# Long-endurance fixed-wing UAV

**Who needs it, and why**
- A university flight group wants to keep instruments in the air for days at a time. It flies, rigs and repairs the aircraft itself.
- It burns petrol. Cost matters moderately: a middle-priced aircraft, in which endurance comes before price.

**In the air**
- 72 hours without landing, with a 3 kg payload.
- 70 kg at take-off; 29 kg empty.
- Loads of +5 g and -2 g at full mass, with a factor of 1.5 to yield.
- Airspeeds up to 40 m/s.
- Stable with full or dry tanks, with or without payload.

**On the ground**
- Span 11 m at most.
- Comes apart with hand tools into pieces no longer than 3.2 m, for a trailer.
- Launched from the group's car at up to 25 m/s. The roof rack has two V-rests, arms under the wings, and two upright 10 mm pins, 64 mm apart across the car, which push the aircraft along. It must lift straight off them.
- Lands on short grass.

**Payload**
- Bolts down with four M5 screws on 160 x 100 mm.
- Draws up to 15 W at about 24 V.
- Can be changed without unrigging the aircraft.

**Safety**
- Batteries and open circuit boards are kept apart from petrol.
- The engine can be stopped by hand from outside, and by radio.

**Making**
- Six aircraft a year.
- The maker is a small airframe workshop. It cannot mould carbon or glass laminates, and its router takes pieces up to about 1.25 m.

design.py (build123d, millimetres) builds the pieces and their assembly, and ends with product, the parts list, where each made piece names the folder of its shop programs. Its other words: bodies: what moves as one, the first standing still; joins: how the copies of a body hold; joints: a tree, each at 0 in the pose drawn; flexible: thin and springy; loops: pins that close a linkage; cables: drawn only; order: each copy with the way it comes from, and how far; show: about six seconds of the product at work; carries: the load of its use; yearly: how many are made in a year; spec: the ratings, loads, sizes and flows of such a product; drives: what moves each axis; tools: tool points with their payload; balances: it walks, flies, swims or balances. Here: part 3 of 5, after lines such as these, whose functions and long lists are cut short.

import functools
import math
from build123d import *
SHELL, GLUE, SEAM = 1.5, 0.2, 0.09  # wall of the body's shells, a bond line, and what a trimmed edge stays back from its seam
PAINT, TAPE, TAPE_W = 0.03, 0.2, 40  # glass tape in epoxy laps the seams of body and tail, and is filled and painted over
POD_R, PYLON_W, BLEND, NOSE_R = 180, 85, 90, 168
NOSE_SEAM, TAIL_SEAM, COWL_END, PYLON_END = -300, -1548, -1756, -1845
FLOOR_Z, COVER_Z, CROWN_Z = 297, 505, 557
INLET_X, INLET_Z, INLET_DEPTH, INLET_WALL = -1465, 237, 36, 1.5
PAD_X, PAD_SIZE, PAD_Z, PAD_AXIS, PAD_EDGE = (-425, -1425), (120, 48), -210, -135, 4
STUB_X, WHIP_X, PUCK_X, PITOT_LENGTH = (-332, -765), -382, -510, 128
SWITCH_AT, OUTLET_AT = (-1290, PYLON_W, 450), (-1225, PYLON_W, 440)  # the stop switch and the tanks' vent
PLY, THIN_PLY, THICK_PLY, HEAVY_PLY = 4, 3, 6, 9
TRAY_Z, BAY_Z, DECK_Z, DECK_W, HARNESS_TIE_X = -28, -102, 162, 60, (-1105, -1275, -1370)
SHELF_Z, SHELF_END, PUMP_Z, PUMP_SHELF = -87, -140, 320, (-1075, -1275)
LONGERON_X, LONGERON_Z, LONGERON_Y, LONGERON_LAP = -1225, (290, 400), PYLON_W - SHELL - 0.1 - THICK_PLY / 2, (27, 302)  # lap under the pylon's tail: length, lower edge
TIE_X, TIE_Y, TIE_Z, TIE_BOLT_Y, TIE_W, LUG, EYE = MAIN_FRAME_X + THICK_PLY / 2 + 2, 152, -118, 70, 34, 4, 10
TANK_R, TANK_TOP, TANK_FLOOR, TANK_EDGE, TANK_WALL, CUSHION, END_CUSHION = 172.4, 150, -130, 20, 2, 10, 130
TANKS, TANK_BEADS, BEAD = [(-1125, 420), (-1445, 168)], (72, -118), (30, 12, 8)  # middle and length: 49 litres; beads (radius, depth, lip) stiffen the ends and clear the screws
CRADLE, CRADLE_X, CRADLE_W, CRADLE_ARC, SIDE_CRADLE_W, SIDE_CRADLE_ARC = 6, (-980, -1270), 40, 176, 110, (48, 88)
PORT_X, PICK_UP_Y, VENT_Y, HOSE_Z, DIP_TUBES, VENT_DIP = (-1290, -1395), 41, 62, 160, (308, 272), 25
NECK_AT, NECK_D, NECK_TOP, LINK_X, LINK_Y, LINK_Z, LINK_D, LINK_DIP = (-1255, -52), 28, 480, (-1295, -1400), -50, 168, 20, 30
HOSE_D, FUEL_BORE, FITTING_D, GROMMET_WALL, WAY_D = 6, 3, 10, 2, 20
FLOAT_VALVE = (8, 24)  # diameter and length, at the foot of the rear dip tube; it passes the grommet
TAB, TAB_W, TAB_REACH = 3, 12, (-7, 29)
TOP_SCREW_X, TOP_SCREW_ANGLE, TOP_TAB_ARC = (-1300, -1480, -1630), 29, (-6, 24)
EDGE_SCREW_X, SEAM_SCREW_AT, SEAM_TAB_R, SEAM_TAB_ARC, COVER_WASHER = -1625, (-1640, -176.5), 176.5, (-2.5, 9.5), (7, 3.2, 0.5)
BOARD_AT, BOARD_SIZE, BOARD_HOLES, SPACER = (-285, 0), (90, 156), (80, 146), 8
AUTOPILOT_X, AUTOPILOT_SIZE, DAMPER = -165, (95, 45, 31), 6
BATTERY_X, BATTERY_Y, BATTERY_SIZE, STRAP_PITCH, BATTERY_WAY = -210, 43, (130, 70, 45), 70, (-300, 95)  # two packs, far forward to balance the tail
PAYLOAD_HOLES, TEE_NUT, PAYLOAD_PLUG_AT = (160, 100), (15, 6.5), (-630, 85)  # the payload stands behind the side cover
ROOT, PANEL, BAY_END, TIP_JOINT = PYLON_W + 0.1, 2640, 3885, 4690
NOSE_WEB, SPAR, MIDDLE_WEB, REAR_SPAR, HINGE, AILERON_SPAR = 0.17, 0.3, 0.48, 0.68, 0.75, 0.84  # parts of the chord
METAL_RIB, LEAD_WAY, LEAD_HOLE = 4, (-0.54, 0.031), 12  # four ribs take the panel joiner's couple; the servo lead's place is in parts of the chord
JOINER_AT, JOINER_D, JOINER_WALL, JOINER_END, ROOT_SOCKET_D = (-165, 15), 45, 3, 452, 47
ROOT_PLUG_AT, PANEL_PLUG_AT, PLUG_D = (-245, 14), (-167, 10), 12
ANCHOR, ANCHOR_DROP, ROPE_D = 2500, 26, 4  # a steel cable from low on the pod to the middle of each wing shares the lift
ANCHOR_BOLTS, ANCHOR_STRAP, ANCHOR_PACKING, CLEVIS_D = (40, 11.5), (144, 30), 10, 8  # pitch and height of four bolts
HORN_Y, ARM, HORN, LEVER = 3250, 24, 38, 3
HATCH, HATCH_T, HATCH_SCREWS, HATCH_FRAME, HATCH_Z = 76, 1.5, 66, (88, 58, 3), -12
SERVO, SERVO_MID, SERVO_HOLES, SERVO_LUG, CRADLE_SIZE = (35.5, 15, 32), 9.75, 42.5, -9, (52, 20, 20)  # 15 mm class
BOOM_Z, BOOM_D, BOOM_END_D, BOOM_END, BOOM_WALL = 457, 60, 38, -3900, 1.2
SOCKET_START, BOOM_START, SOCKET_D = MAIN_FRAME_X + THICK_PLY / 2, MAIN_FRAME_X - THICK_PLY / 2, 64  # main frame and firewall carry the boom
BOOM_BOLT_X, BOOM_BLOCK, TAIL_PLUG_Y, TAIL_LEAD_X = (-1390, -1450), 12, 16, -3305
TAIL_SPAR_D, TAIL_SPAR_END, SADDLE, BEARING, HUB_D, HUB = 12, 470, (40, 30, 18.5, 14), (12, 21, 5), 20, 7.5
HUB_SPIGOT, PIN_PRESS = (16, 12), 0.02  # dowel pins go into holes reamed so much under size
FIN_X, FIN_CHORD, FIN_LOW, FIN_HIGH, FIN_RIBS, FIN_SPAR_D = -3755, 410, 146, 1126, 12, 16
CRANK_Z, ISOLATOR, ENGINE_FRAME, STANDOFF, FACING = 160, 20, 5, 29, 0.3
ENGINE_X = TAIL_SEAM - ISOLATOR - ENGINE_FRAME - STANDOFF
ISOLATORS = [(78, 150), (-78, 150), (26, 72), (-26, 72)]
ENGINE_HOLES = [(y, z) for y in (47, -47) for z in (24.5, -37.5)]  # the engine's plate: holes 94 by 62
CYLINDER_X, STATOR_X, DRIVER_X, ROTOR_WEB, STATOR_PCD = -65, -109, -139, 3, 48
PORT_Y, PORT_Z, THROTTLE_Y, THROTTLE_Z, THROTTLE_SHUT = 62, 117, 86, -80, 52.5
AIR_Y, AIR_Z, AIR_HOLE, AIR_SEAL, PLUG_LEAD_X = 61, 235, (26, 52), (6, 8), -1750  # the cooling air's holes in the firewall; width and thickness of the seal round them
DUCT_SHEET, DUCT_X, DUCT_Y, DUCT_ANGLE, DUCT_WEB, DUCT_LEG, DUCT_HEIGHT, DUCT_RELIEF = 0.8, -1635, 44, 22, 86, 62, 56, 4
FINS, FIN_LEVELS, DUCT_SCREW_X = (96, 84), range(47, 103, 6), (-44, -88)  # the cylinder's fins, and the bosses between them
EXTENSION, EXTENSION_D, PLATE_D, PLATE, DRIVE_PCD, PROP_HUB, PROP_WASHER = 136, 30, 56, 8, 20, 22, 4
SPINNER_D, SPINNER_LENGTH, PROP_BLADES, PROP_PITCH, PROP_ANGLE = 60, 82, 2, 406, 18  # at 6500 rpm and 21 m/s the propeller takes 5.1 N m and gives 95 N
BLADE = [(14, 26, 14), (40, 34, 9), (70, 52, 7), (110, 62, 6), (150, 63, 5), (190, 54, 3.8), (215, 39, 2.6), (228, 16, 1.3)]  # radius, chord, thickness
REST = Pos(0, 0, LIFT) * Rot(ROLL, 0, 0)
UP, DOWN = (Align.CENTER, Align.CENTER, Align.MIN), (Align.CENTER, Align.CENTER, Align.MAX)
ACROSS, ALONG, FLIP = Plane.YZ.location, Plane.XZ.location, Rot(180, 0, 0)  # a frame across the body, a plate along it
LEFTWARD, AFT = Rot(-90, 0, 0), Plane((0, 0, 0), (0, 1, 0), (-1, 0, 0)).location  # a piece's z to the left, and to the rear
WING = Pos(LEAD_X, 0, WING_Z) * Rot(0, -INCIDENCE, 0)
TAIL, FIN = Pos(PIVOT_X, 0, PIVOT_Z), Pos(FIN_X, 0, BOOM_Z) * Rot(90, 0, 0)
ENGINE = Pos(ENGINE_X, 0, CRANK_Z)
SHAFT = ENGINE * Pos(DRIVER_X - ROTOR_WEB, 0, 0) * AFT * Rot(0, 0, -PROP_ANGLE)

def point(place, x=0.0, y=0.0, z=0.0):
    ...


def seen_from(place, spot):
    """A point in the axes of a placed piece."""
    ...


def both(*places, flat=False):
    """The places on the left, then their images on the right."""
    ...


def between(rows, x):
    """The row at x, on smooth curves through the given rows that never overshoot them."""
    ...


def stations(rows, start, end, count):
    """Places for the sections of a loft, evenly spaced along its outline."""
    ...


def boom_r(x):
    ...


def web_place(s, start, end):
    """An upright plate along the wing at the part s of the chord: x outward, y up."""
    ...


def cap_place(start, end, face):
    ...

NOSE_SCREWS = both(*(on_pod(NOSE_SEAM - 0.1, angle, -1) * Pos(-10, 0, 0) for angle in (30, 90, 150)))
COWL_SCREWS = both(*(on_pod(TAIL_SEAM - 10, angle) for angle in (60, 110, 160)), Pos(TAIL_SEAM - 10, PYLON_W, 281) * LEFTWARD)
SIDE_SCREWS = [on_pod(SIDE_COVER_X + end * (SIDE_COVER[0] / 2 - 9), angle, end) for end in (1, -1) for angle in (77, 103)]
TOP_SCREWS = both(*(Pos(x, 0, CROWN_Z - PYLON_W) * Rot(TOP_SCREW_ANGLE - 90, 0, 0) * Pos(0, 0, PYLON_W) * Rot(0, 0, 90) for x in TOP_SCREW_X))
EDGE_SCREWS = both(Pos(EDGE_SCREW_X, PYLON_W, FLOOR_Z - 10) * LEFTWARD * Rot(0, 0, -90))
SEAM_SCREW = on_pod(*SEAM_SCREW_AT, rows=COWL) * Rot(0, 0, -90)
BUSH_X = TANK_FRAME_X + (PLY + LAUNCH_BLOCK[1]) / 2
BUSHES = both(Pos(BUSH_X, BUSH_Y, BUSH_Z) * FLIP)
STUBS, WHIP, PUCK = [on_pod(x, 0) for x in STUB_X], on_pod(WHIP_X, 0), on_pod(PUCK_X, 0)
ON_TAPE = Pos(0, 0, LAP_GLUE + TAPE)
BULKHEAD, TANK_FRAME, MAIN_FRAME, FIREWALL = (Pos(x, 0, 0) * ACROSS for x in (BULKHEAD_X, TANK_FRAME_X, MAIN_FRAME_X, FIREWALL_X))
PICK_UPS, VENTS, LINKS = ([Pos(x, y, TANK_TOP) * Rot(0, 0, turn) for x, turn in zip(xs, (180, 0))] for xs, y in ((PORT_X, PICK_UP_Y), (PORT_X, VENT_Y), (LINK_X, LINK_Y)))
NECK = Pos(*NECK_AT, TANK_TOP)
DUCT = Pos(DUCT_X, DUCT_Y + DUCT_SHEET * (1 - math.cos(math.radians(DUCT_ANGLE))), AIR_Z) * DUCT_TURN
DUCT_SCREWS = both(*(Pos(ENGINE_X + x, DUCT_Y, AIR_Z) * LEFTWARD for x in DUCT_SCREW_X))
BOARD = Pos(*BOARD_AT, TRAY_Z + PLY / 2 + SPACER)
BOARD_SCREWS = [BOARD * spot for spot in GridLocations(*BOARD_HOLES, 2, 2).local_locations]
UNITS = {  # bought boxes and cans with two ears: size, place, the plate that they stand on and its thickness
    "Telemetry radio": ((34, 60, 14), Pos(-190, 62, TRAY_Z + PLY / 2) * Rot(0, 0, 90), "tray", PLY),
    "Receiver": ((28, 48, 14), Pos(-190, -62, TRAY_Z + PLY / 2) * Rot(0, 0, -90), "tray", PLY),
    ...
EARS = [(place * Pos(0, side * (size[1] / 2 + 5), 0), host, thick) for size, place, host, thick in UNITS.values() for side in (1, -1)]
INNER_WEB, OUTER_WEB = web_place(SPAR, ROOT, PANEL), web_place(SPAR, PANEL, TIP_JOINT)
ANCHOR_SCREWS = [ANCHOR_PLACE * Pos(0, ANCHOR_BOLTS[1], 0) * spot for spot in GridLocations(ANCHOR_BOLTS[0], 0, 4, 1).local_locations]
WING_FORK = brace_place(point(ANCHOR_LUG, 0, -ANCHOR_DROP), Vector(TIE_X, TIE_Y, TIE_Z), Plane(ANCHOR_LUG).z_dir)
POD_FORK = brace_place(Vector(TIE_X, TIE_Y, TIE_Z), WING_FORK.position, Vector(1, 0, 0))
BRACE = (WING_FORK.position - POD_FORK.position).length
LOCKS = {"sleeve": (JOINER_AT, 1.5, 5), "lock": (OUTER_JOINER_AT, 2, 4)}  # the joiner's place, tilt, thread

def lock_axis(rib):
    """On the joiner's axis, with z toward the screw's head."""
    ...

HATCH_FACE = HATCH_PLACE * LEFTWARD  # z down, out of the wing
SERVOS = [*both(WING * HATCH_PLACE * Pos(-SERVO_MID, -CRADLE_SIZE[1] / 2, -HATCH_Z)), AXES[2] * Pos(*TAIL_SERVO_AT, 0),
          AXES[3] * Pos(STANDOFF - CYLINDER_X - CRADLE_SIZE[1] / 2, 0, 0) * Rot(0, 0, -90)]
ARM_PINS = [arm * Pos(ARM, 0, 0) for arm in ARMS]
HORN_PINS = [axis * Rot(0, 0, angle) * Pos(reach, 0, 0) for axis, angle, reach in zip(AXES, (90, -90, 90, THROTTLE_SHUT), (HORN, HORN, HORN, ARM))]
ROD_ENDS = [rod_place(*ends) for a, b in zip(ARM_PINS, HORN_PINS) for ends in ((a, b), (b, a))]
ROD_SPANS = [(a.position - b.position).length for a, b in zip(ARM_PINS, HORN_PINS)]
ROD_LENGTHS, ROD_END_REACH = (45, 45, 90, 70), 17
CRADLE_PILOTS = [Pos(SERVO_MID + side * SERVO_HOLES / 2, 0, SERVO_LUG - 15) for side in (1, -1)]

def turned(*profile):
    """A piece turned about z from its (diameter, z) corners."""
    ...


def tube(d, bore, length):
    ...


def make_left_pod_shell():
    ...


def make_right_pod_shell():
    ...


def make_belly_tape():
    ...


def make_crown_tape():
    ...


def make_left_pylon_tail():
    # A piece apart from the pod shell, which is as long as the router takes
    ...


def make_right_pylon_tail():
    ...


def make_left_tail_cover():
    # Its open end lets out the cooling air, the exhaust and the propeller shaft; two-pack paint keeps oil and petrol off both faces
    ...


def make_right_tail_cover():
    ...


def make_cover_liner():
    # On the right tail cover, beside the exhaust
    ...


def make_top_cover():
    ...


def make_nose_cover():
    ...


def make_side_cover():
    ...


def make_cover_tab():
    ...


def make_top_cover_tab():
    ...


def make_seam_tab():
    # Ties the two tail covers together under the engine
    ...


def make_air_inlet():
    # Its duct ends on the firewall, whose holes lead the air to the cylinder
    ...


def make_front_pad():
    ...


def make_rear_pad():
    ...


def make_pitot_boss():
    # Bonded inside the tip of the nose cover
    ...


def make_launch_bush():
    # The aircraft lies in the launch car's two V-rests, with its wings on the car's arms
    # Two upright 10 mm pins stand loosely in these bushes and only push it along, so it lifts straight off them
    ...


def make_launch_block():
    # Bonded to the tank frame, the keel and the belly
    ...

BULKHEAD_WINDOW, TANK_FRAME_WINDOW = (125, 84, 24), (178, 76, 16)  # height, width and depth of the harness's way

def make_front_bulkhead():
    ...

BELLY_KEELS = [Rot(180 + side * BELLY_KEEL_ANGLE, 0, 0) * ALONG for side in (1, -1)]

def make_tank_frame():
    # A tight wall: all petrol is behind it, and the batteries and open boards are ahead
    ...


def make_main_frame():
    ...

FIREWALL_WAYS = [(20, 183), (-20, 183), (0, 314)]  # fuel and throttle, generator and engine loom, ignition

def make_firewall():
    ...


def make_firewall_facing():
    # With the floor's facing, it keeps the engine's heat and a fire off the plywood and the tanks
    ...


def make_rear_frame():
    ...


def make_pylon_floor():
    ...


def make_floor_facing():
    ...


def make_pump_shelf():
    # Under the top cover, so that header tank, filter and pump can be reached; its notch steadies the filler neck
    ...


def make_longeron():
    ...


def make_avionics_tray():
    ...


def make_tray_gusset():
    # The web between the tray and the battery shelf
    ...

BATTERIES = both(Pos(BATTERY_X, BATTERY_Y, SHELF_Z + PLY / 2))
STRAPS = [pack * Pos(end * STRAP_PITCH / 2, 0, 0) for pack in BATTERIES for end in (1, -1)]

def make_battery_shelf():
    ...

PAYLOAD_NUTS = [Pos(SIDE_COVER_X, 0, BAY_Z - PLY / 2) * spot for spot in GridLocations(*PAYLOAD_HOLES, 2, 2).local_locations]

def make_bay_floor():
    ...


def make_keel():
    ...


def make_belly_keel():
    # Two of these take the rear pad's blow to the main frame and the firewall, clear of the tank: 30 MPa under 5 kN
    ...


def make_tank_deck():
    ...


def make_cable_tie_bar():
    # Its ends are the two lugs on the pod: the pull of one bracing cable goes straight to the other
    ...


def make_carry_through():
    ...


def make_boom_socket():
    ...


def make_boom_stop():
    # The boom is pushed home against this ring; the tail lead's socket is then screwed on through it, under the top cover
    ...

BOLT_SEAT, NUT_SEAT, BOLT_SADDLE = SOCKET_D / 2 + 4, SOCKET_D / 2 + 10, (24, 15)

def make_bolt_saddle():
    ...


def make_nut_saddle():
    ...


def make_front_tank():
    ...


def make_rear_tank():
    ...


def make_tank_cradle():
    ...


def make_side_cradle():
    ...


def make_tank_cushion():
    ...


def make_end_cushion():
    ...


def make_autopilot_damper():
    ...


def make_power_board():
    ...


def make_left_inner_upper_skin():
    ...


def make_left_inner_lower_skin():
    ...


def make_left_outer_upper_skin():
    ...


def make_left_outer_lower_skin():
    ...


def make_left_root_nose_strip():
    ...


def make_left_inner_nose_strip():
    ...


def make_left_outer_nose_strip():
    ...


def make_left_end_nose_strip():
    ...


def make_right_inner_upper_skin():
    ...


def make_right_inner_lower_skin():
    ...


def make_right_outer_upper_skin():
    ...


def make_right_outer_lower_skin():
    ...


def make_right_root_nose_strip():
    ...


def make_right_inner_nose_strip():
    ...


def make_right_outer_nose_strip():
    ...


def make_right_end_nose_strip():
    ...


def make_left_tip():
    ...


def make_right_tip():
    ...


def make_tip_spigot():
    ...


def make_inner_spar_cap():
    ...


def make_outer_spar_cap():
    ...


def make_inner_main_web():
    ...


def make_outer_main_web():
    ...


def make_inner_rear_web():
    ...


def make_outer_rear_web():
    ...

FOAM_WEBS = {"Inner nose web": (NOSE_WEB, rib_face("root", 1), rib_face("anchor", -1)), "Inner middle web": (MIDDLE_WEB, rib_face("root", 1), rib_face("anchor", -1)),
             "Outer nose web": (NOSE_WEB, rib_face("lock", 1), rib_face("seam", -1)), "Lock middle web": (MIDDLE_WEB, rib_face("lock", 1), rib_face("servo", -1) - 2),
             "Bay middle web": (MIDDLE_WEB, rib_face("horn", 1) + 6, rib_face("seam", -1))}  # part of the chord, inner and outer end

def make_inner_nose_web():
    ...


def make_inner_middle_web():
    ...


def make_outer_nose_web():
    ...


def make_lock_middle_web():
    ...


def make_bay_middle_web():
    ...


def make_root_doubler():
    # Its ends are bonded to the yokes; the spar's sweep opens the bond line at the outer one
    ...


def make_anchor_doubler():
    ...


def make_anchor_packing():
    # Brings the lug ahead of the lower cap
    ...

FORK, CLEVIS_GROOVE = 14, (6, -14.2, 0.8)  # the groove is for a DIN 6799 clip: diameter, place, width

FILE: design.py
def duct_flange():
    """The outline of the cooling duct's roof and floor in its x and z: to the middle plane, and round the fins."""
    front, fins = point(DUCT, -DUCT_WEB, 0, 2 * DUCT_SHEET).X, ENGINE_X + CYLINDER_X + FINS[0] / 2 + 1.5
    corners = [seen_from(DUCT, (x, y, AIR_Z)) for x, y in ((front, 0.2), (fins, 0.2), (fins, 35))]
    return [(-DUCT_WEB, 2 * DUCT_SHEET), *((corner.X, corner.Z) for corner in corners), (-DUCT_RELIEF, 2 * DUCT_SHEET)]


def make_cooling_duct():
    # Two of these, face to face, shut in the air from both inlets and lead all of it between the cylinder's fins
    t, flat = DUCT_SHEET, DUCT_HEIGHT - 4 * DUCT_SHEET
    with BuildPart() as duct:
        with BuildSketch(Plane.XZ):
            with BuildLine():
                Line((-DUCT_WEB, t / 2), (0, t / 2))
                bend = JernArc((0, t / 2), (1, 0), 1.5 * t, -DUCT_ANGLE)
                PolarLine(bend @ 1, DUCT_LEG, -DUCT_ANGLE)
            trace(line_width=t)
        extrude(amount=flat / 2, both=True)
        with BuildSketch(Plane.YZ.offset(-DUCT_WEB)):
            with Locations((0, 2 * t)):
                SlotOverall(DUCT_HEIGHT, 4 * t)
                SlotOverall(DUCT_HEIGHT - 2 * t, 2 * t, mode=Mode.SUBTRACT)
                Rectangle(DUCT_HEIGHT, 2 * t, align=(Align.CENTER, Align.MIN), mode=Mode.SUBTRACT)
        extrude(amount=DUCT_WEB - DUCT_RELIEF)
        with BuildSketch(*(Plane.XZ.offset(side * (DUCT_HEIGHT - t) / 2) for side in (1, -1))):
            Polygon(*duct_flange()[::-1], align=None)
        extrude(amount=t / 2, both=True)
        with Locations(*(DUCT.inverse() * screw for screw in DUCT_SCREWS[:2])):
            Hole(1.7, 2)
    return duct.part


def make_duct_seal():
    # The ducts shake with the engine, and press their edges into this seal
    inside = (2 * AIR_Y + AIR_HOLE[0] + 2, AIR_HOLE[1])
    with BuildPart() as seal:
        with BuildSketch():
            RectangleRounded(*(size + 2 * AIR_SEAL[0] for size in inside), 4)
            RectangleRounded(*inside, 2, mode=Mode.SUBTRACT)
        extrude(amount=AIR_SEAL[1] / 2, both=True)
    return seal.part


STANDOFF_TUBE, WASHER_TUBE = (12, 4.5, STANDOFF), (36, 8.5, PROP_WASHER)
EXTENSION_THREAD, DRIVE_PIN_DEPTH, SET_SCREW = 28, 6, Pos(0, 0, 14) * Rot(0, 90, 0)
DRIVE_PINS = [Pos(0, side * DRIVE_PCD / 2, 0) for side in (1, -1)]
SPINNER_SCREWS = [Rot(0, 0, 360 * (k + 0.5) / PROP_BLADES - 90) * Pos(0, 0, PLATE / 2) * LEFTWARD for k in range(PROP_BLADES)]


def make_engine_standoff():
    return tube(*STANDOFF_TUBE)


def make_prop_extension():
    # Screws onto the crankshaft's M8 stud and clamps the generator's rotor; a set screw locks it
    # It keeps the blades 40 behind the pylon, so that the engine can rock on its isolators
    with BuildPart() as shaft:
        Cylinder(EXTENSION_D / 2, EXTENSION, align=UP)
        with Locations((0, 0, 0), (0, 0, EXTENSION)):
            Hole(4, EXTENSION_THREAD)  # M8
        with Locations(SET_SCREW * Pos(0, 0, EXTENSION_D / 2)):
            Hole(2, EXTENSION_D / 2)  # M4
        with Locations(*(Pos(0, 0, EXTENSION) * pin for pin in DRIVE_PINS)):
            Hole((4 - PIN_PRESS) / 2, DRIVE_PIN_DEPTH + 1)
    return shaft.part


def make_spinner_plate():
    with BuildPart() as plate:
        add(tube(PLATE_D, 8.5, PLATE))
        with Locations(*DRIVE_PINS):
            Hole(2.05)
        with Locations(*(screw * Pos(0, 0, PLATE_D / 2) for screw in SPINNER_SCREWS)):
            Hole(1.5, 8)  # M3
    return plate.part


def make_prop_washer():
    return tube(*WASHER_TUBE)


def make_spinner():
    inner = PLATE_D / 2 + 0.1
    with BuildPart() as cone:
        with BuildSketch(Plane.XZ):
            with BuildLine():
                Polyline((inner, PLATE + 2), (inner, 0), (SPINNER_D / 2, 0), (SPINNER_D / 2, PLATE + 2))
                flank = TangentArc((SPINNER_D / 2, PLATE + 2), (4, SPINNER_LENGTH - 2), tangent=(0, 1))
                Polyline(flank @ 1, (1.5, SPINNER_LENGTH), (0, SPINNER_LENGTH), (0, SPINNER_LENGTH - 5), (3.5, SPINNER_LENGTH - 5))
                TangentArc((inner, PLATE + 2), (3.5, SPINNER_LENGTH - 5), tangent=(0, 1))
            make_face()
        revolve(axis=Axis.Z)
        with BuildSketch(*(Plane.YZ.rotated((0, 0, 360 * k / PROP_BLADES)) for k in range(PROP_BLADES))):
            RectangleRounded(32, 2 * (PLATE + PROP_HUB + 2), 6)
        extrude(amount=SPINNER_D, mode=Mode.SUBTRACT)
        with Locations(*(screw * Pos(0, 0, SPINNER_D / 2) for screw in SPINNER_SCREWS)):
            Hole(1.7, 4)
    return cone.part


# ================================================================ bought units
def make_boom():
    # Roll-wrapped carbon tube, bought tapered and drilled: the shop doesn't laminate
    with BuildPart() as boom:
        with BuildSketch():
            line = [(x - BOOM_START, boom_r(x)) for x in (BOOM_START, PYLON_END, BOOM_END)]
            Polygon(*line, *((x, r - BOOM_WALL) for x, r in line[::-1]), align=None)
        revolve(axis=Axis.X)
        with Locations(*((x - BOOM_START, 0, 0) for x in BOOM_BOLT_X)):
            Hole(3.1, BOOM_D)
        with Locations((FIN_X - SPAR * FIN_CHORD - BOOM_START, 0, 0)):
            Hole((FIN_SPAR_D + GLUE) / 2, BOOM_D)
        with Locations((TAIL_LEAD_X - BOOM_START, 0, -boom_r(TAIL_LEAD_X))):
            Hole(LEAD_HOLE / 2, 6)
    return boom.part


def make_boom_grommet():
    # Drawn as it sits on the boom's curved wall, about the boom's axis
    r, lip = boom_r(TAIL_LEAD_X), 2
    with BuildPart() as groove:
        add(ACROSS * Pos(0, 0, -r) * tube(2 * r, 2 * (r - BOOM_WALL), 2 * r))
        Hole(LEAD_HOLE / 2, 2 * r)
    with BuildPart() as ring:
        add(ACROSS * Pos(0, 0, -r) * tube(2 * (r + lip), 2 * (r - BOOM_WALL - lip), 2 * r))
        Cylinder(LEAD_HOLE / 2 + 0.8, 2 * r, align=DOWN, mode=Mode.INTERSECT)
        add(groove.part, mode=Mode.SUBTRACT)
        Hole(2.5, 2 * r)
    return ring.part


def grommet(hole, wall):
    half = [(hole, wall / 2), (1.125 * hole, wall / 2), (1.125 * hole, wall / 2 + 2), (hole - 6, wall / 2 + 2)]
    return turned(*half, *((d, -z) for d, z in half[::-1]))


def tank_grommet(shank):
    """Drawn free: the fitting's shank squeezes its wall from 2.4 to 2."""
    bore, hole = shank - 0.8, shank + 2 * GROMMET_WALL
    return turned((bore, 2), (bore, -5), (hole, -5), (hole + 2, -TANK_WALL), (hole, -TANK_WALL), (hole, 0), (hole + 6, 0), (hole + 6, 2))


LANE, LANES = 6.5, {"generator": -4, "engine": -3, "stop": -2, "right wing": -1, "throttle": 0, "tail": 1, "left wing": 2}  # leads lie side by side on the deck


def make_harness_seal():
    # The leads are potted in it with fuel-proof sealant
    with BuildPart() as seal:
        with BuildSketch():
            SlotOverall(*(size - GLUE for size in TANK_FRAME_WINDOW[1:]))
        extrude(amount=PLY / 2, both=True)
        with BuildSketch(Plane.XY.offset(PLY / 2)):
            SlotOverall(*(size + 4 for size in TANK_FRAME_WINDOW[1:]))
        extrude(amount=2)
        with Locations(*((lane * LANE, 0) for lane in LANES.values())):
            Hole(2.6)
    return seal.part


def make_payload_nut():
    return turned((5, -1), (TEE_NUT[0], -1), (TEE_NUT[0], 0), (TEE_NUT[1], 0), (TEE_NUT[1], PLY), (5, PLY))


def make_harness_tie():
    with BuildPart() as tie:
        with BuildSketch(Plane.YZ):
            RectangleRounded(DECK_W + 2.6, PLY + HOSE_D + 2.4, 1.2)
            Rectangle(DECK_W + 0.2, PLY + HOSE_D, mode=Mode.SUBTRACT)
        extrude(amount=2.4, both=True)
    return tie.part


def make_propeller():
    with BuildPart() as blade:
        for r in stations(BLADE, BLADE[0][0], BLADE[-1][0], 14):
            chord, thickness = between(BLADE, r)
            with BuildSketch(Plane.YZ.offset(r)), Locations((0, PROP_HUB / 2)):
                Ellipse(chord / 2, thickness / 2, rotation=-min(40, math.degrees(math.atan(PROP_PITCH / (2 * math.pi * r)))))  # left-handed: it pushes
        loft()
    with BuildPart() as propeller:
        Cylinder(WASHER_TUBE[0] / 2, PROP_HUB, align=UP)
        with PolarLocations(0, PROP_BLADES):
            add(blade.part)
        Hole(4.05)
        with Locations(*DRIVE_PINS):
            Hole(2.05, 8)
    return propeller.part


STATOR_SCREWS = [Pos(STATOR_X, 0, 0) * AFT * spot for spot in PolarLocations(STATOR_PCD / 2, 3, 90).local_locations]
INJECTOR_AT, HEAD_Z, PLUG_AT, LOOM_AT, LEAD_EYE_Z = (CYLINDER_X + 26, PORT_Y, -5), 97, (CYLINDER_X - 60, 0, 113), (10, -20, 25), -39
DUCT_BOSSES = [Pos(-ENGINE_X, 0, -CRANK_Z) * screw * Pos(0, 0, -DUCT_SHEET) for screw in DUCT_SCREWS]


def engine_pipe(side, start, end, d, bore=0):
    """From so far out of the cylinder's middle, round and down to a level: the intake on the left (side 1), the exhaust on the right."""
    with BuildPart() as run:
        with BuildLine() as way:
            FilletPolyline((CYLINDER_X, side * start, PORT_Z), (CYLINDER_X, side * PORT_Y, PORT_Z), (CYLINDER_X, side * PORT_Y, end), radius=16)
        with BuildSketch(Plane((CYLINDER_X, side * start, PORT_Z), z_dir=(0, side, 0))):
            Circle(d / 2)
            if bore:
                Circle(bore / 2, mode=Mode.SUBTRACT)
        sweep(path=way.line)
    return run.part


def make_exhaust_wrap():
    # Wound tight round the bent pipe, and wired at its ends
    return engine_pipe(-1, 29, -109, 24, 15.6)


def make_engine():
    # Four-stroke with its throttle body, air filter and muffler; the plate has 4 holes on 94 by 62; a spanner reaches its plug from behind
    with BuildPart() as engine:
        with BuildSketch(Plane.YZ):
            with Locations((0, sum(z for _, z in ENGINE_HOLES) / 4)):
                RectangleRounded(105, 73, 5.5)
            with Locations(*ENGINE_HOLES):
                Circle(2.1, mode=Mode.SUBTRACT)
        extrude(amount=-5)
        add(AFT * turned((0, 5), (56, 5), (56, 36), (66, 42), (66, 88), (58, 94), (58, -STATOR_X), (38, -STATOR_X), (38, 127), (30, 131), (15.1, 131), (15.1, 60), (0, 60)))
        with Locations((CYLINDER_X, 0, 20)):
            Cylinder(22, HEAD_Z - 20, align=UP)
        with BuildSketch(*(Plane.XY.offset(z) for z in FIN_LEVELS)):
            with Locations((CYLINDER_X, 0)):
                RectangleRounded(*FINS, 16)
        extrude(amount=1.6)
        with Locations(*DUCT_BOSSES):
            Cylinder(3.5, 12, align=DOWN)
            Cylinder(1.5, 8, align=DOWN, mode=Mode.SUBTRACT)
        with BuildSketch(Plane.XY.offset(HEAD_Z)):
            with Locations((CYLINDER_X + 6, 0)):
                RectangleRounded(72, 56, 10)
        extrude(amount=PORT_Z + 9 - HEAD_Z)
        with BuildSketch(Plane.XY.offset(PORT_Z + 9)):
            with Locations((CYLINDER_X + 18, 17), (CYLINDER_X + 18, -17)):
                SlotOverall(44, 15)  # rocker covers
        extrude(amount=6)
        with Locations((CYLINDER_X + 34, 12, 20), (CYLINDER_X + 34, -12, 20)):
            Cylinder(3, HEAD_Z - 20, align=UP)  # push rods
        with Locations(Pos(*PLUG_AT) * ACROSS):
            Cylinder(7, 32, align=UP)  # plug cap
        with Locations(Pos(*LOOM_AT) * AFT):
            Box(14, 9, LOOM_AT[0], align=UP)  # socket for speed, heat and injector
        with Locations(Pos(CYLINDER_X, 0, LEAD_EYE_Z) * AFT):
            add(tube(14, 6, 8))  # holds the generator's lead away from the exhaust
        add([engine_pipe(1, 20, THROTTLE_Z, 16), engine_pipe(-1, 20, -130, 16)])
        with Locations((CYLINDER_X, PORT_Y, THROTTLE_Z)):
            add(turned((0, -50), (36, -50), (36, -28), (26, -25), (26, 20), (20, 25), (0, 25)))
            with Locations(LEFTWARD):
                Cylinder(7, THROTTLE_Y - PORT_Y + 2, align=UP)
                Cylinder(3.05, THROTTLE_Y - PORT_Y + 2, align=UP, mode=Mode.SUBTRACT)
        with Locations(Pos(*INJECTOR_AT) * AFT):
            add(turned((0, 0), (5, 0), (5, 8), (13, 8), (13, 22), (0, 22)))
        with Locations(Pos(CYLINDER_X, -90, -138) * LEFTWARD):
            add(turned((0, 0), (44, 0), (56, 6), (56, 114), (44, 120), (0, 120)))  # muffler
        with Locations(Pos(CYLINDER_X - 20, 0, -138) * AFT):
            add(tube(14, 12, 80))
        with Locations(*STATOR_SCREWS):
            Cylinder(1.5, 12, align=DOWN, mode=Mode.SUBTRACT)
    return engine.part


def make_crankshaft():
    with BuildPart() as crank:
        add(AFT * turned((0, 61), (15, 61), (15, 132), (36, 132), (36, -DRIVER_X), (8, -DRIVER_X), (8, 163), (7, 164), (0, 164)))
        with Locations(Pos(DRIVER_X, 0, 11) * AFT):
            Cylinder(2, ROTOR_WEB - 0.2, align=UP)  # drives the generator
    return crank.part


def make_throttle_shaft():
    with BuildPart() as shaft:
        with Locations((0, 0, PORT_Y - THROTTLE_Y + 0.5)):
            Cylinder(3, THROTTLE_Y - PORT_Y + LEVER, align=UP)
        with BuildSketch(Plane.XY.offset(LEVER)):
            SlotCenterPoint((ARM / 2, 0), (0, 0), 9)
            with Locations((ARM, 0)):
                Circle(1.5, mode=Mode.SUBTRACT)
        extrude(amount=LEVER)
    return shaft.part


STATOR = 16


def make_generator_stator():
    with BuildPart() as stator:
        with BuildSketch():
            Circle(35)
            Circle(19.05, mode=Mode.SUBTRACT)
            with PolarLocations(33.5, 12, 15):
                Rectangle(8, 4, mode=Mode.SUBTRACT)
            with PolarLocations(STATOR_PCD / 2, 3, 90):
                Circle(1.6, mode=Mode.SUBTRACT)
        extrude(amount=STATOR)
    return stator.part


def make_generator_rotor():
    rim = DRIVER_X - STATOR_X
    with BuildPart() as rotor:
        add(turned((8.05, 0), (76, 0), (76, rim + STATOR + 1), (71, rim + STATOR + 1), (71, rim), (82, rim), (82, ROTOR_WEB - 2), (78, ROTOR_WEB), (8.05, ROTOR_WEB)))
        with Locations((0, -11)):
            Hole(2.05)
        with PolarLocations(27, 6):
            Hole(6)
    return rotor.part


def make_isolator():
    return turned((0, 8), (5, 8), (5, 0), (20, 0), (20, 2), (17, 10), (20, ISOLATOR - 2), (20, ISOLATOR), (5, ISOLATOR), (5, ISOLATOR - 8), (0, ISOLATOR - 8))


def make_servo_case():
    with BuildPart() as case:
        with BuildSketch():
            with Locations((SERVO_MID, 0)):
                RectangleRounded(*SERVO[:2], 1.5)
        extrude(amount=-SERVO[2])
        with BuildSketch(Plane.XY.offset(SERVO_LUG)):
            with Locations((SERVO_MID, 0)):
                RectangleRounded(SERVO_HOLES + 6, SERVO[1] - 1, 2)
                with GridLocations(SERVO_HOLES, 0, 2, 1):
                    Circle(1.6, mode=Mode.SUBTRACT)
        extrude(amount=2)
        Hole(3.03, 6)
    return case.part


def make_servo_output():
    with BuildPart() as output:
        with Locations((0, 0, -5.9)):
            Cylinder(3, 5.9 + LEVER, align=UP)  # 25-tooth spline
        with BuildSketch(Plane.XY.offset(LEVER)):
            Circle(5.5)
            SlotCenterPoint((ARM / 2, 0), (0, 0), 7)
            with Locations((ARM, 0)):
                Circle(1.5, mode=Mode.SUBTRACT)
        extrude(amount=LEVER)
    return output.part


ROD_BALL_R = 3.6


def make_rod_end():
    with BuildPart() as eye:
        Cylinder(5.2, 4)
        with Locations(Rot(0, 90, 0)):
            add(turned((0, 4), (4, 4), (5, 7), (5, ROD_END_REACH), (3, ROD_END_REACH), (3, 6.5), (0, 6.5)))
        Sphere(ROD_BALL_R + 0.03, mode=Mode.SUBTRACT)
    return eye.part


def make_rod_ball():
    with BuildPart() as ball:
        Sphere(ROD_BALL_R)
        Cylinder(2.5, 2 * LEVER)
        Cylinder(ROD_BALL_R + 1, 2 * LEVER, mode=Mode.INTERSECT)
        Hole(1.53)
    return ball.part


def hinge_leaf(side):
    """The wing's (side 1) or the aileron's (-1) half of a pinned hinge along y, with its leaf on top."""
    with BuildPart() as leaf:
        with Locations((side * 7.4, 0, 1.1)):
            Box(11.2, 16, 0.8)
        with Locations(*([(0, 5.55, 0), (0, -5.55, 0)] if side > 0 else [(0, 0, 0)])):
            Cylinder(1.5, 4.9 if side > 0 else 6, rotation=(90, 0, 0))
            with Locations((side * 1.2, 0, 1.08)):
                Box(2, 4.9 if side > 0 else 6, 0.76)
        Cylinder(0.6 if side > 0 else 0.63, 16, rotation=(90, 0, 0), mode=Mode.ADD if side > 0 else Mode.SUBTRACT)
    return leaf.part


def fork(*shank):
    """A rigging fork on the pin's axis, with a turned shank along x."""
    with BuildPart() as terminal:
        with BuildSketch():
            SlotCenterPoint((7, 0), (0, 0), 18)
            Circle(CLEVIS_D / 2, mode=Mode.SUBTRACT)
        extrude(amount=FORK / 2, both=True)
        Box(30, 24, LUG + 2, mode=Mode.SUBTRACT)
        add(Rot(0, 90, 0) * turned((0, 18), (12, 18), (12, 27), *shank, (ROPE_D, shank[-1][1]), (ROPE_D, shank[-1][1] - SWAGE - 2), (0, shank[-1][1] - SWAGE - 2)))
    return terminal.part


FORK_LENGTH, TURNBUCKLE_LENGTH, SWAGE = 80, 210, 42


def make_cable_fork():
    return fork((7.5, 32), (7.5, FORK_LENGTH))


def make_turnbuckle():
    # M8, with a lock nut at each end of its body
    return fork((8, 31), (8, 46), (13, 46), (13, 51), (12, 51), (12, 141), (13, 141), (13, 146), (8, 146), (8, 160), (7.5, 161), (7.5, TURNBUCKLE_LENGTH))


def make_bracing_cable():
    with BuildPart() as cable:
        Cylinder(ROPE_D / 2, BRACE - FORK_LENGTH - TURNBUCKLE_LENGTH + 2 * SWAGE, align=UP)
    return cable.part


def lead_plug(nose=7.9):
    with BuildPart() as plug:
        add(turned((0, -8), (7, -8), (nose, -7), (nose, 0), (PLUG_D, 0), (PLUG_D, 14), (7, 20), (0, 20)))
        with Locations((4.5, 0, -4.5)):
            Box(3, 8, 9, mode=Mode.SUBTRACT)  # keying flat
    return plug.part


def lead_socket():
    return turned((0, -20), (7, -20), (PLUG_D, -14), (PLUG_D, 0), (8.6, 0), (8, -0.5), (8, -8.5), (0, -8.5))


def eared_unit(name):
    """A box with a socket at each end, or a can with a barb at each end, on a foot with two ears."""
    (length, width, height), can = UNITS[name][0], UNITS[name][2] == "pump shelf"
    with BuildPart() as unit:
        with BuildSketch():
            RectangleRounded(14, width + 20, 3)
            with GridLocations(0, width + 10, 1, 2):
                Circle(1.6, mode=Mode.SUBTRACT)
        extrude(amount=2)
        if can:
            half = [(0, length / 2 + 10), (5, length / 2 + 10), (5, length / 2), (width - 6, length / 2), (width, length / 2 - 3)]
            add(Pos(0, 0, height / 2 + 1) * Rot(0, 90, 0) * turned(*half, *((d, -z) for d, z in half[::-1])))
            Box(14, width / 2, height / 4, align=UP)
        else:
            with BuildSketch():
                RectangleRounded(length, width, 3)
            extrude(amount=height)
            with Locations((0, 0, height / 2)):
                Box(length + 8, width - 10, 7)
    return unit.part


def make_autopilot():
    with BuildPart() as unit:
        with BuildSketch():
            RectangleRounded(*AUTOPILOT_SIZE[:2], 5)
        extrude(amount=17)
        with BuildSketch(Plane.XY.offset(17)):
            RectangleRounded(38, 38, 6)
        extrude(amount=AUTOPILOT_SIZE[2] - 17)
    return unit.part


def make_battery():
    with BuildPart() as pack:
        Box(*BATTERY_SIZE, align=UP)
        fillet(pack.edges().filter_by(Axis.X), 6)
    return pack.part


def make_battery_strap():
    with BuildPart() as strap:
        with BuildSketch(Plane.YZ):
            with Locations((0, (BATTERY_SIZE[2] - PLY) / 2)):
                RectangleRounded(BATTERY_SIZE[1] + 2.2, BATTERY_SIZE[2] + PLY + 2, 1.1)
                Rectangle(BATTERY_SIZE[1] + 0.2, BATTERY_SIZE[2] + PLY, mode=Mode.SUBTRACT)
        extrude(amount=10, both=True)
    return strap.part


def tank_shank(d):
    """The (diameter, z) corners of a fitting that has a barb behind its grommet and a flange on it."""
    return [(d - 1, -9), (d + 1, -5), (d, -5), (d, 2), (d + 6, 2), (d + 6, 4)]


def tank_fitting(depth, tee=False, float_valve=False):
    """An elbow with its hose barb along x, or a tee with a second barb on top."""
    rise = HOSE_Z - TANK_TOP
    top = [(5, rise + 4), (5, rise + 16), (0, rise + 16)] if tee else [(0, rise + 4)]
    with BuildPart() as fitting:
        add(turned((0, -depth), (5, -depth), (5, -9), *tank_shank(FITTING_D), (8, 4), (8, rise + 4), *top))
        if float_valve:
            with Locations((0, 0, -depth)):
                Cylinder(FLOAT_VALVE[0] / 2, FLOAT_VALVE[1], align=UP)
        with Locations((0, 0, rise)):
            Cylinder(2.5, 15, rotation=(0, 90, 0), align=UP)
            Cylinder(FUEL_BORE / 2 - 0.1, 15, rotation=(0, 90, 0), align=UP, mode=Mode.SUBTRACT)
        with Locations((0, 0, rise + (16 if tee else 2))):
            Cylinder(FUEL_BORE / 2, depth + 30, align=DOWN, mode=Mode.SUBTRACT)
    return fitting.part


LINK_REACH, NECK_THREAD = (15, 35), (30, 12)  # along an elbow's barb: where the hose ends, and its tip; diameter and length under the cap


def make_link_elbow():
    rise, bore = LINK_Z - TANK_TOP, LINK_D - 3
    with BuildPart() as elbow:
        add(turned((0, -LINK_DIP), (LINK_D - 1, -LINK_DIP), *tank_shank(LINK_D), (LINK_D + 2, 4), (LINK_D + 2, rise + 12), (0, rise + 12)))
        with Locations((0, 0, rise)):
            Cylinder(LINK_D / 2, LINK_REACH[1], rotation=(0, 90, 0), align=UP)
            Cylinder(bore / 2 - 0.1, LINK_REACH[1], rotation=(0, 90, 0), align=UP, mode=Mode.SUBTRACT)
        with Locations((0, 0, rise + 10)):
            Cylinder(bore / 2, rise + 10 + LINK_DIP, align=DOWN, mode=Mode.SUBTRACT)
    return elbow.part


def make_filler_neck():
    top, bore, (d, length) = NECK_TOP - TANK_TOP, NECK_D - 3, NECK_THREAD
    return turned((bore, -LINK_DIP), (NECK_D - 1, -LINK_DIP), *tank_shank(NECK_D), (NECK_D, 4), (NECK_D, top - length), (d, top - length), (d, top), (bore, top))


def make_filler_cap():
    d, length = NECK_THREAD
    with BuildPart() as cap:
        add(turned((0, 0), (d, 0), (d, 2 - length), (d + 6, 2 - length), (d + 6, 3), (d + 4, 4), (0, 4)))
        with Locations((0, 0, 4)):
            Box(d, 4, 10, align=UP)
    return cap.part


def make_vent_outlet():
    return turned((FUEL_BORE, 1.5), (FUEL_BORE, -19), (5, -19), (5, -7), (6, -7), (6, 0), (12, 0), (10, 1.5))


def make_stub_aerial():
    return turned((0, -9), (6, -9), (6, 0), (16, 0), (20, 4), (20, 54), (16, 58), (0, 58))


def make_whip_aerial():
    return turned((0, -9), (6, -9), (6, 0), (11, 0), (11, 22), (8, 30), (5, 210), (3, 213), (0, 213))


def make_satellite_aerial():
    return turned((0, -16), (6, -16), (6, -12), (12, -12), (12, 0), (48, 0), (48, 4), (42, 7), (0, 7))


def make_pitot_tube():
    return turned((0, -42), (4, -42), (4, -32), (8, -32), (8, PITOT_LENGTH - 8), (4, PITOT_LENGTH), (2, PITOT_LENGTH), (2, PITOT_LENGTH - 20), (0, PITOT_LENGTH - 20))


def make_stop_switch():
    with BuildPart() as switch:
        add(turned((0, -SHELL), (6, -SHELL), (6, 6), (2.6, 6), (3.2, 15), (0, 15)))
        with Locations((0, 0, -SHELL)):
            Box(13, 10, 14, align=DOWN)
    return switch.part


# ---------------------------------------------------------------- standard parts
def socket_screw(d, length, head, key):
    with BuildPart() as screw:
        add(turned((0, -length), (0.8 * d, -length), (d, 0.1 * d - length), (d, 0), *head, (0, head[-1][1])))
        with BuildSketch(Plane.XY.offset(head[-1][1])):
            RegularPolygon(key / 2, 6, major_radius=False)
        extrude(amount=-0.6 * head[-1][1], mode=Mode.SUBTRACT)
    return screw.part


def button_screw(d, length):
    return socket_screw(d, length, [(1.9 * d, 0), (1.9 * d, 0.08 * d), (1.65 * d, 0.3 * d), (d, 0.55 * d)], {3: 2, 4: 2.5, 5: 3}[d])


def cap_screw(d, length):
    across, key = {3: (5.5, 2.5), 4: (7, 3), 6: (10, 5), 8: (13, 6)}[d]
    return socket_screw(d, length, [(across, 0), (across, 0.9 * d), (0.9 * across, d)], key)


def tapping_screw(length):
    return turned((0, -length), (0.6, -length), (2.9, 2.3 - length), (2.9, 0), (5.5, 0), (5.5, 1.4), (3.6, 2.4), (0, 2.4))


def nut(d, across, height, collar=0.0):
    with BuildPart() as hexagon:
        with BuildSketch():
            RegularPolygon(across / 2, 6, major_radius=False)
        extrude(amount=height)
        Cylinder(0.47 * across, height + collar, align=UP)
        Hole(d / 2)
    return hexagon.part


def dowel(d, length):
    return turned((0, 0), (0.8 * d, 0), (d, 0.1 * d), (d, length - 0.1 * d), (0.8 * d, length), (0, length))


def threaded_rod(length, d=3):
    return turned((0, -length), (0.8 * d, -length), (d, 0.1 * d - length), (d, 0), (0, 0))


def e_clip():
    with BuildPart() as clip:
        add(tube(12, CLEVIS_GROOVE[0], 0.7))
        with Locations((5, 0, 0)):
            Box(10, 5.2, 2, mode=Mode.SUBTRACT)
    return clip.part


# ================================================================ assembly
def copies(piece, *places):
    return [REST * place * piece for place in places]


def in_wing(spot, y):
    """In the left wing at a spot of its section, with z outward."""
    return WING * Pos(spot[0], y, spot[1]) * LEFTWARD


def ribs_at(y, surface=WING):
    return both(surface * Pos(0, y, 0) * ALONG, flat=True)


def on_web(place, thickness, *faces, sweep=0):
    """Against a main web's front (1) or rear (-1) face, in both wings; moved along it by its sweep, a plate lies midway between the ribs on either face."""
    aside = (THIN_PLY + thickness) / 2
    return both(*(WING * place * Pos(face * aside * sweep, 0, face * aside) for face in faces), flat=True)


def locked_at(rib, y):
    """A joiner or its socket from the station y outward, with its hole toward a rib's lock screw."""
    x, z = LOCKS[rib][0]
    return WING * Plane((x, y, z), Plane(lock_axis(rib)).z_dir, (0, 1, 0)).location


def foam_web_places(name):
    return both(WING * web_place(*FOAM_WEBS[name]), flat=True)


HERE = Location()
TABBED = [*NOSE_SCREWS, *COWL_SCREWS, *SIDE_SCREWS, *EDGE_SCREWS]
COVER_SEATS = [*TABBED, SEAM_SCREW, *(screw * Pos(0, 0, PAINT) for screw in TOP_SCREWS)]
TIE_SCREWS = [Pos(TIE_X + LUG / 2, side * TIE_BOLT_Y, TIE_Z) * ACROSS for side in (1, -1)]
TIE_NUTS = [screw * Pos(0, 0, -LUG - THICK_PLY) * FLIP for screw in TIE_SCREWS]
LUG_BOLTS = both(*(screw * Pos(0, 0, -THIN_PLY / 2 - THICK_PLY) * FLIP for screw in ANCHOR_SCREWS))
END_CUSHIONS = [Pos(x + side * (length + CUSHION) / 2, 0, -20) * ACROSS for x, length in TANKS for side in (1, -1)]
CUSHIONS = [*(Pos(x, 0, TANK_TOP + CUSHION / 2) for x in (-1010, -1200, TANKS[1][0])), Pos(TANKS[1][0], 0, TANK_FLOOR - CUSHION / 2)]
LINK_BARBS = [link * Pos(LINK_REACH[0], 0, LINK_Z - TANK_TOP) * Rot(0, 90, 0) for link in LINKS]
SWITCH, OUTLET = Pos(*SWITCH_AT) * LEFTWARD, Pos(*OUTLET_AT) * LEFTWARD
PAYLOAD_PLUG = Pos(*PAYLOAD_PLUG_AT, BAY_Z + PLY / 2 + 4)
BOOM_BOLTS = [Pos(x, 0, BOOM_Z) for x in BOOM_BOLT_X]
PLUGS, TAIL_PLUG = both(in_wing(ROOT_PLUG_AT, ROOT), in_wing(PANEL_PLUG_AT, PANEL)), Pos(BOOM_START, TAIL_PLUG_Y, BOOM_Z) * AFT
FORKS = both(POD_FORK, WING_FORK)
HATCH_BOLTS = both(*(WING * HATCH_FACE * Pos(0, 0, HATCH_T) * spot for spot in GridLocations(HATCH_SCREWS, HATCH_SCREWS, 2, 2).local_locations))
CRADLE_SCREWS = both(*(SERVOS[0] * pilot * LEFTWARD * Pos(0, 0, CRADLE_SIZE[1] / 2 + HATCH_T) for pilot in CRADLE_PILOTS))
THROTTLE_SCREWS = [SERVOS[3] * pilot * LEFTWARD * Pos(0, 0, CRADLE_SIZE[1] / 2 + ENGINE_FRAME) for pilot in CRADLE_PILOTS]
BALLS = [pin for pair in zip(ARM_PINS, HORN_PINS) for pin in pair]
RODS = [end * Pos((span - length) / 2, 0, 0) * Rot(0, -90, 0) for end, span, length in zip(ROD_ENDS[::2], ROD_SPANS, ROD_LENGTHS)]

HUBS = both(TAIL * Pos(0, SADDLE[1] / 2, 0) * LEFTWARD)
MOUNTS = [Pos(TAIL_SEAM, y, z) * AFT for y, z in ISOLATORS]
ENGINE_BOLTS = [ENGINE * Pos(0, y, z) * AFT for y, z in ENGINE_HOLES]
HUB_FACE = SHAFT * Pos(0, 0, EXTENSION)
M5_WASHER, INNER_RING = (10, 5.3, 1), 14.9

if __name__ == "__main__":
    m3_short, m3_nut, m5_washer, lug_screw = button_screw(3, 6), nut(3, 5.5, 2.4, 1.6), tube(*M5_WASHER), tapping_screw(9.5)
    assembly = Compound(children=[
        REST * make_left_pod_shell(),  # Left pod shell-1
        REST * make_right_pod_shell(),  # Right pod shell-1
        REST * make_belly_tape(),  # Belly tape-1
        REST * make_crown_tape(),  # Crown tape-1
        REST * make_left_pylon_tail(),  # Left pylon tail-1
        REST * make_right_pylon_tail(),  # Right pylon tail-1
        REST * make_left_tail_cover(),  # Left tail cover-1
        REST * make_right_tail_cover(),  # Right tail cover-1
        REST * make_cover_liner(),  # Cover liner-1
        REST * make_top_cover(),  # Top cover-1
        REST * make_nose_cover(),  # Nose cover-1
        REST * make_side_cover(),  # Side cover-1
        *copies(make_cover_tab(), *(screw * Pos(0, 0, -SHELL - 0.15 - TAB / 2) for screw in TABBED)),  # Cover tab
        *copies(make_top_cover_tab(), *(screw * Pos(0, 0, -PYLON_W) * Rot(0, TOP_TAB_ARC[0], 0) for screw in TOP_SCREWS)),  # Top cover tab
        REST * SEAM_SCREW * Pos(0, 0, -SHELL - 0.15 - SEAM_TAB_R) * Rot(0, SEAM_TAB_ARC[0], 0) * make_seam_tab(),  # Seam tab-1
        *copies(tube(*COVER_WASHER), *COVER_SEATS),  # Cover washer
        *copies(button_screw(3, 8), *(seat * Pos(0, 0, COVER_WASHER[2]) for seat in COVER_SEATS)),  # Cover screw
        *copies(make_air_inlet(), *both(Pos(INLET_X, PYLON_W - SHELL - 0.1, INLET_Z) * LEFTWARD)),  # Air inlet
        REST * Pos(PAD_X[0], 0, 0) * make_front_pad(),  # Front pad-1
        REST * Pos(PAD_X[1], 0, 0) * make_rear_pad(),  # Rear pad-1
        REST * make_pitot_boss(),  # Pitot boss-1
        REST * ACROSS * make_pitot_tube(),  # Pitot tube-1
        *copies(make_launch_block(), *both(Pos(BUSH_X, 0, 0) * ACROSS, flat=True)),  # Launch block
        *copies(make_launch_bush(), *BUSHES),  # Launch bush
        *copies(make_stub_aerial(), *(stub * ON_TAPE for stub in STUBS)),  # Stub aerial
        REST * WHIP * ON_TAPE * make_whip_aerial(),  # Whip aerial-1
        REST * SWITCH * make_stop_switch(),  # Stop switch-1
        REST * OUTLET * make_vent_outlet(),  # Vent outlet-1
        *copies(nut(6, 10, 3), *(place * Rot(0, 0, 90) * Pos(0, 0, -SHELL - 0.14) * FLIP for place in (*STUBS, WHIP)), SWITCH, OUTLET * Pos(0, 0, -SHELL) * FLIP),  # Panel nut
        REST * PUCK * ON_TAPE * make_satellite_aerial(),  # Satellite aerial-1
        REST * PUCK * Pos(0, 0, -SHELL - 0.28) * FLIP * nut(12, 18, 6),  # Aerial nut-1

        REST * BULKHEAD * make_front_bulkhead(),  # Front bulkhead-1
        REST * TANK_FRAME * make_tank_frame(),  # Tank frame-1
        REST * TANK_FRAME * Pos(0, TANK_FRAME_WINDOW[0]) * make_harness_seal(),  # Harness seal-1
        REST * MAIN_FRAME * make_main_frame(),  # Main frame-1
        REST * FIREWALL * make_firewall(),  # Firewall-1
        REST * Pos(PYLON_END + PLY / 2, 0, 0) * ACROSS * make_rear_frame(),  # Rear frame-1
        REST * Pos(TAIL_SEAM - FACING / 2, 0, 0) * ACROSS * make_firewall_facing(),  # Firewall facing-1
        REST * Pos(0, 0, FLOOR_Z + FACING + THIN_PLY / 2) * make_pylon_floor(),  # Pylon floor-1
        REST * Pos(0, 0, FLOOR_Z + FACING / 2) * make_floor_facing(),  # Floor facing-1
        REST * Pos(PLUG_LEAD_X, 0, FLOOR_Z + (FACING + THIN_PLY) / 2) * grommet(WAY_D, FACING + THIN_PLY),  # Floor grommet-1
        REST * Pos(0, 0, PUMP_Z) * make_pump_shelf(),  # Pump shelf-1
        *copies(make_longeron(), *ribs_at(LONGERON_Y, HERE)),  # Longeron
        REST * Pos(0, 0, TRAY_Z) * make_avionics_tray(),  # Avionics tray-1
        REST * ALONG * make_tray_gusset(),  # Tray gusset-1
        REST * Pos(0, 0, SHELF_Z) * make_battery_shelf(),  # Battery shelf-1
        REST * Pos(0, 0, BAY_Z) * make_bay_floor(),  # Bay floor-1
        *copies(make_payload_nut(), *PAYLOAD_NUTS),  # Payload nut
        REST * PAYLOAD_PLUG * lead_socket(),  # Payload socket-1
        *copies(make_belly_keel(), *BELLY_KEELS),  # Belly keel
        REST * ALONG * make_keel(),  # Keel-1
        REST * Pos(0, 0, DECK_Z) * make_tank_deck(),  # Tank deck-1
        REST * Pos(TIE_X, 0, TIE_Z) * ACROSS * make_cable_tie_bar(),  # Cable tie bar-1
        *copies(button_screw(5, 16), *TIE_SCREWS),  # Tie bar screw
        *copies(m5_washer, *TIE_NUTS),  # Tie bar washer
        *copies(nut(5, 8, 4.7), *(seat * Pos(0, 0, M5_WASHER[2]) for seat in TIE_NUTS)),  # Tie bar nut
        *copies(make_harness_tie(), *(Pos(x, 0, DECK_Z + HOSE_D / 2) for x in HARNESS_TIE_X)),  # Harness tie
        *copies(grommet(WAY_D, HEAVY_PLY), *(FIREWALL * Pos(*spot) for spot in FIREWALL_WAYS)),  # Firewall grommet
        REST * in_wing(JOINER_AT, -PYLON_W) * make_carry_through(),  # Carry-through-1
        REST * Pos(SOCKET_START, 0, BOOM_Z) * AFT * make_boom_socket(),  # Boom socket-1
        REST * MAIN_FRAME * Pos(0, BOOM_Z) * make_boom_stop(),  # Boom stop-1
        REST * TAIL_PLUG * lead_socket(),  # Tail socket-1
        *copies(make_bolt_saddle(), *(bolt * ACROSS for bolt in BOOM_BOLTS)),  # Bolt saddle
        *copies(make_nut_saddle(), *(bolt * FLIP * ACROSS for bolt in BOOM_BOLTS)),  # Nut saddle
        *copies(cap_screw(6, 80), *(bolt * Pos(0, 0, BOLT_SEAT) for bolt in BOOM_BOLTS)),  # Boom bolt

        REST * Pos(TANKS[0][0], 0, 0) * make_front_tank(),  # Front tank-1
        REST * Pos(TANKS[1][0], 0, 0) * make_rear_tank(),  # Rear tank-1
        *copies(make_tank_cradle(), *(Pos(x, 0, 0) * Rot(90 - CRADLE_ARC / 2, 0, 0) for x in CRADLE_X)),  # Tank cradle
        *copies(make_side_cradle(), *(Pos(TANKS[1][0], 0, 0) * Rot(90 + start, 0, 0) for start in (SIDE_CRADLE_ARC[0], -SIDE_CRADLE_ARC[1]))),  # Side cradle
        *copies(make_tank_cushion(), *CUSHIONS),  # Tank cushion
        *copies(make_end_cushion(), *END_CUSHIONS),  # End cushion
        *copies(tank_grommet(FITTING_D), PICK_UPS[0], VENTS[0], PICK_UPS[1], VENTS[1]),  # Tank grommet
        REST * PICK_UPS[0] * tank_fitting(DIP_TUBES[0], True),  # Front pick-up-1
        REST * PICK_UPS[1] * tank_fitting(DIP_TUBES[1], float_valve=True),  # Rear pick-up-1
        REST * VENTS[0] * tank_fitting(VENT_DIP, True),  # Front vent-1
        REST * VENTS[1] * tank_fitting(VENT_DIP),  # Rear vent-1
        *copies(tank_grommet(LINK_D), *LINKS),  # Link grommet
        *copies(make_link_elbow(), *LINKS),  # Link elbow
        REST * LINK_BARBS[0] * tube(LINK_D + 6, LINK_D - 0.6, LINK_X[0] - LINK_X[1] - 2 * LINK_REACH[0]),  # Link hose-1
        *copies(tube(LINK_D + 7, LINK_D + 5.6, 7), *(barb * Pos(0, 0, 6) for barb in LINK_BARBS)),  # Link clip
        REST * NECK * tank_grommet(NECK_D),  # Neck grommet-1
        REST * NECK * make_filler_neck(),  # Filler neck-1
        REST * Pos(*NECK_AT, NECK_TOP) * make_filler_cap(),  # Filler cap-1
        REST * BOARD * make_power_board(),  # Power board-1
        *copies(tube(6, 3.2, SPACER), *(screw * FLIP for screw in BOARD_SCREWS)),  # Board spacer
        *copies(button_screw(3, 20), *(screw * Pos(0, 0, 1.6) for screw in BOARD_SCREWS)),  # Board screw
        *copies(m3_nut, *(screw * FLIP * Pos(0, 0, SPACER + PLY) for screw in BOARD_SCREWS)),  # Board nut
        REST * Pos(AUTOPILOT_X, 0, TRAY_Z + (PLY + DAMPER) / 2) * make_autopilot_damper(),  # Autopilot damper-1
        REST * Pos(AUTOPILOT_X, 0, TRAY_Z + PLY / 2 + DAMPER) * make_autopilot(),  # Autopilot-1
        REST * UNITS["Telemetry radio"][1] * eared_unit("Telemetry radio"),  # Telemetry radio-1
        REST * UNITS["Receiver"][1] * eared_unit("Receiver"),  # Receiver-1
        REST * UNITS["Satellite receiver"][1] * eared_unit("Satellite receiver"),  # Satellite receiver-1
        REST * UNITS["Air-data sensor"][1] * eared_unit("Air-data sensor"),  # Air-data sensor-1
        REST * UNITS["Engine controller"][1] * eared_unit("Engine controller"),  # Engine controller-1
        REST * UNITS["Ignition unit"][1] * eared_unit("Ignition unit"),  # Ignition unit-1
        REST * UNITS["Header tank"][1] * eared_unit("Header tank"),  # Header tank-1
        REST * UNITS["Fuel filter"][1] * eared_unit("Fuel filter"),  # Fuel filter-1
        REST * UNITS["Fuel pump"][1] * eared_unit("Fuel pump"),  # Fuel pump-1
        *copies(button_screw(3, 12), *(ear * Pos(0, 0, 2) for ear, _, _ in EARS)),  # Ear screw
        *copies(m3_nut, *(ear * FLIP * Pos(0, 0, thickness) for ear, _, thickness in EARS)),  # Ear nut
        *copies(make_battery(), *BATTERIES),  # Battery
        *copies(make_battery_strap(), *STRAPS),  # Battery strap

        REST * WING * make_left_inner_upper_skin(),  # Left inner upper skin-1
        REST * WING * make_left_inner_lower_skin(),  # Left inner lower skin-1
        REST * WING * make_left_outer_upper_skin(),  # Left outer upper skin-1
        REST * WING * make_left_outer_lower_skin(),  # Left outer lower skin-1
        REST * WING * make_left_root_nose_strip(),  # Left root nose strip-1
        REST * WING * make_left_inner_nose_strip(),  # Left inner nose strip-1
        REST * WING * make_left_outer_nose_strip(),  # Left outer nose strip-1
        REST * WING * make_left_end_nose_strip(),  # Left end nose strip-1
        REST * WING * Pos(0, TIP_JOINT, 0) * make_left_tip(),  # Left tip-1
        REST * WING * make_right_inner_upper_skin(),  # Right inner upper skin-1
        REST * WING * make_right_inner_lower_skin(),  # Right inner lower skin-1
        REST * WING * make_right_outer_upper_skin(),  # Right outer upper skin-1
        REST * WING * make_right_outer_lower_skin(),  # Right outer lower skin-1
        REST * WING * make_right_root_nose_strip(),  # Right root nose strip-1
        REST * WING * make_right_inner_nose_strip(),  # Right inner nose strip-1
        REST * WING * make_right_outer_nose_strip(),  # Right outer nose strip-1
        REST * WING * make_right_end_nose_strip(),  # Right end nose strip-1
        REST * WING * Pos(0, -TIP_JOINT, 0) * make_right_tip(),  # Right tip-1
        *copies(make_tip_spigot(), *ribs_at(TIP_JOINT + HEAVY_PLY / 2)),  # Tip spigot
        *copies(make_inner_spar_cap(), *both(*(WING * cap_place(ROOT, PANEL, face) for face in (-1, 1)), flat=True)),  # Inner spar cap
        *copies(make_outer_spar_cap(), *both(*(WING * cap_place(PANEL, TIP_JOINT, face) for face in (-1, 1)), flat=True)),  # Outer spar cap
        *copies(make_inner_main_web(), *both(WING * INNER_WEB, flat=True)),  # Inner main web
        *copies(make_outer_main_web(), *both(WING * OUTER_WEB, flat=True)),  # Outer main web
        *copies(make_inner_rear_web(), *both(WING * web_place(REAR_SPAR, ROOT, PANEL), flat=True)),  # Inner rear web
        *copies(make_outer_rear_web(), *both(WING * web_place(REAR_SPAR, PANEL, TIP_JOINT), flat=True)),  # Outer rear web
        *copies(make_inner_nose_web(), *foam_web_places("Inner nose web")),  # Inner nose web
        *copies(make_inner_middle_web(), *foam_web_places("Inner middle web")),  # Inner middle web
        *copies(make_outer_nose_web(), *foam_web_places("Outer nose web")),  # Outer nose web
        *copies(make_lock_middle_web(), *foam_web_places("Lock middle web")),  # Lock middle web
        *copies(make_bay_middle_web(), *foam_web_places("Bay middle web")),  # Bay middle web
        *copies(make_root_doubler(), *on_web(INNER_WEB, HEAVY_PLY, 1)),  # Root doubler
        *copies(make_anchor_doubler(), *on_web(INNER_WEB, THICK_PLY, -1)),  # Anchor doubler
        *copies(make_anchor_packing(), *on_web(INNER_WEB, ANCHOR_PACKING, 1)),  # Anchor packing
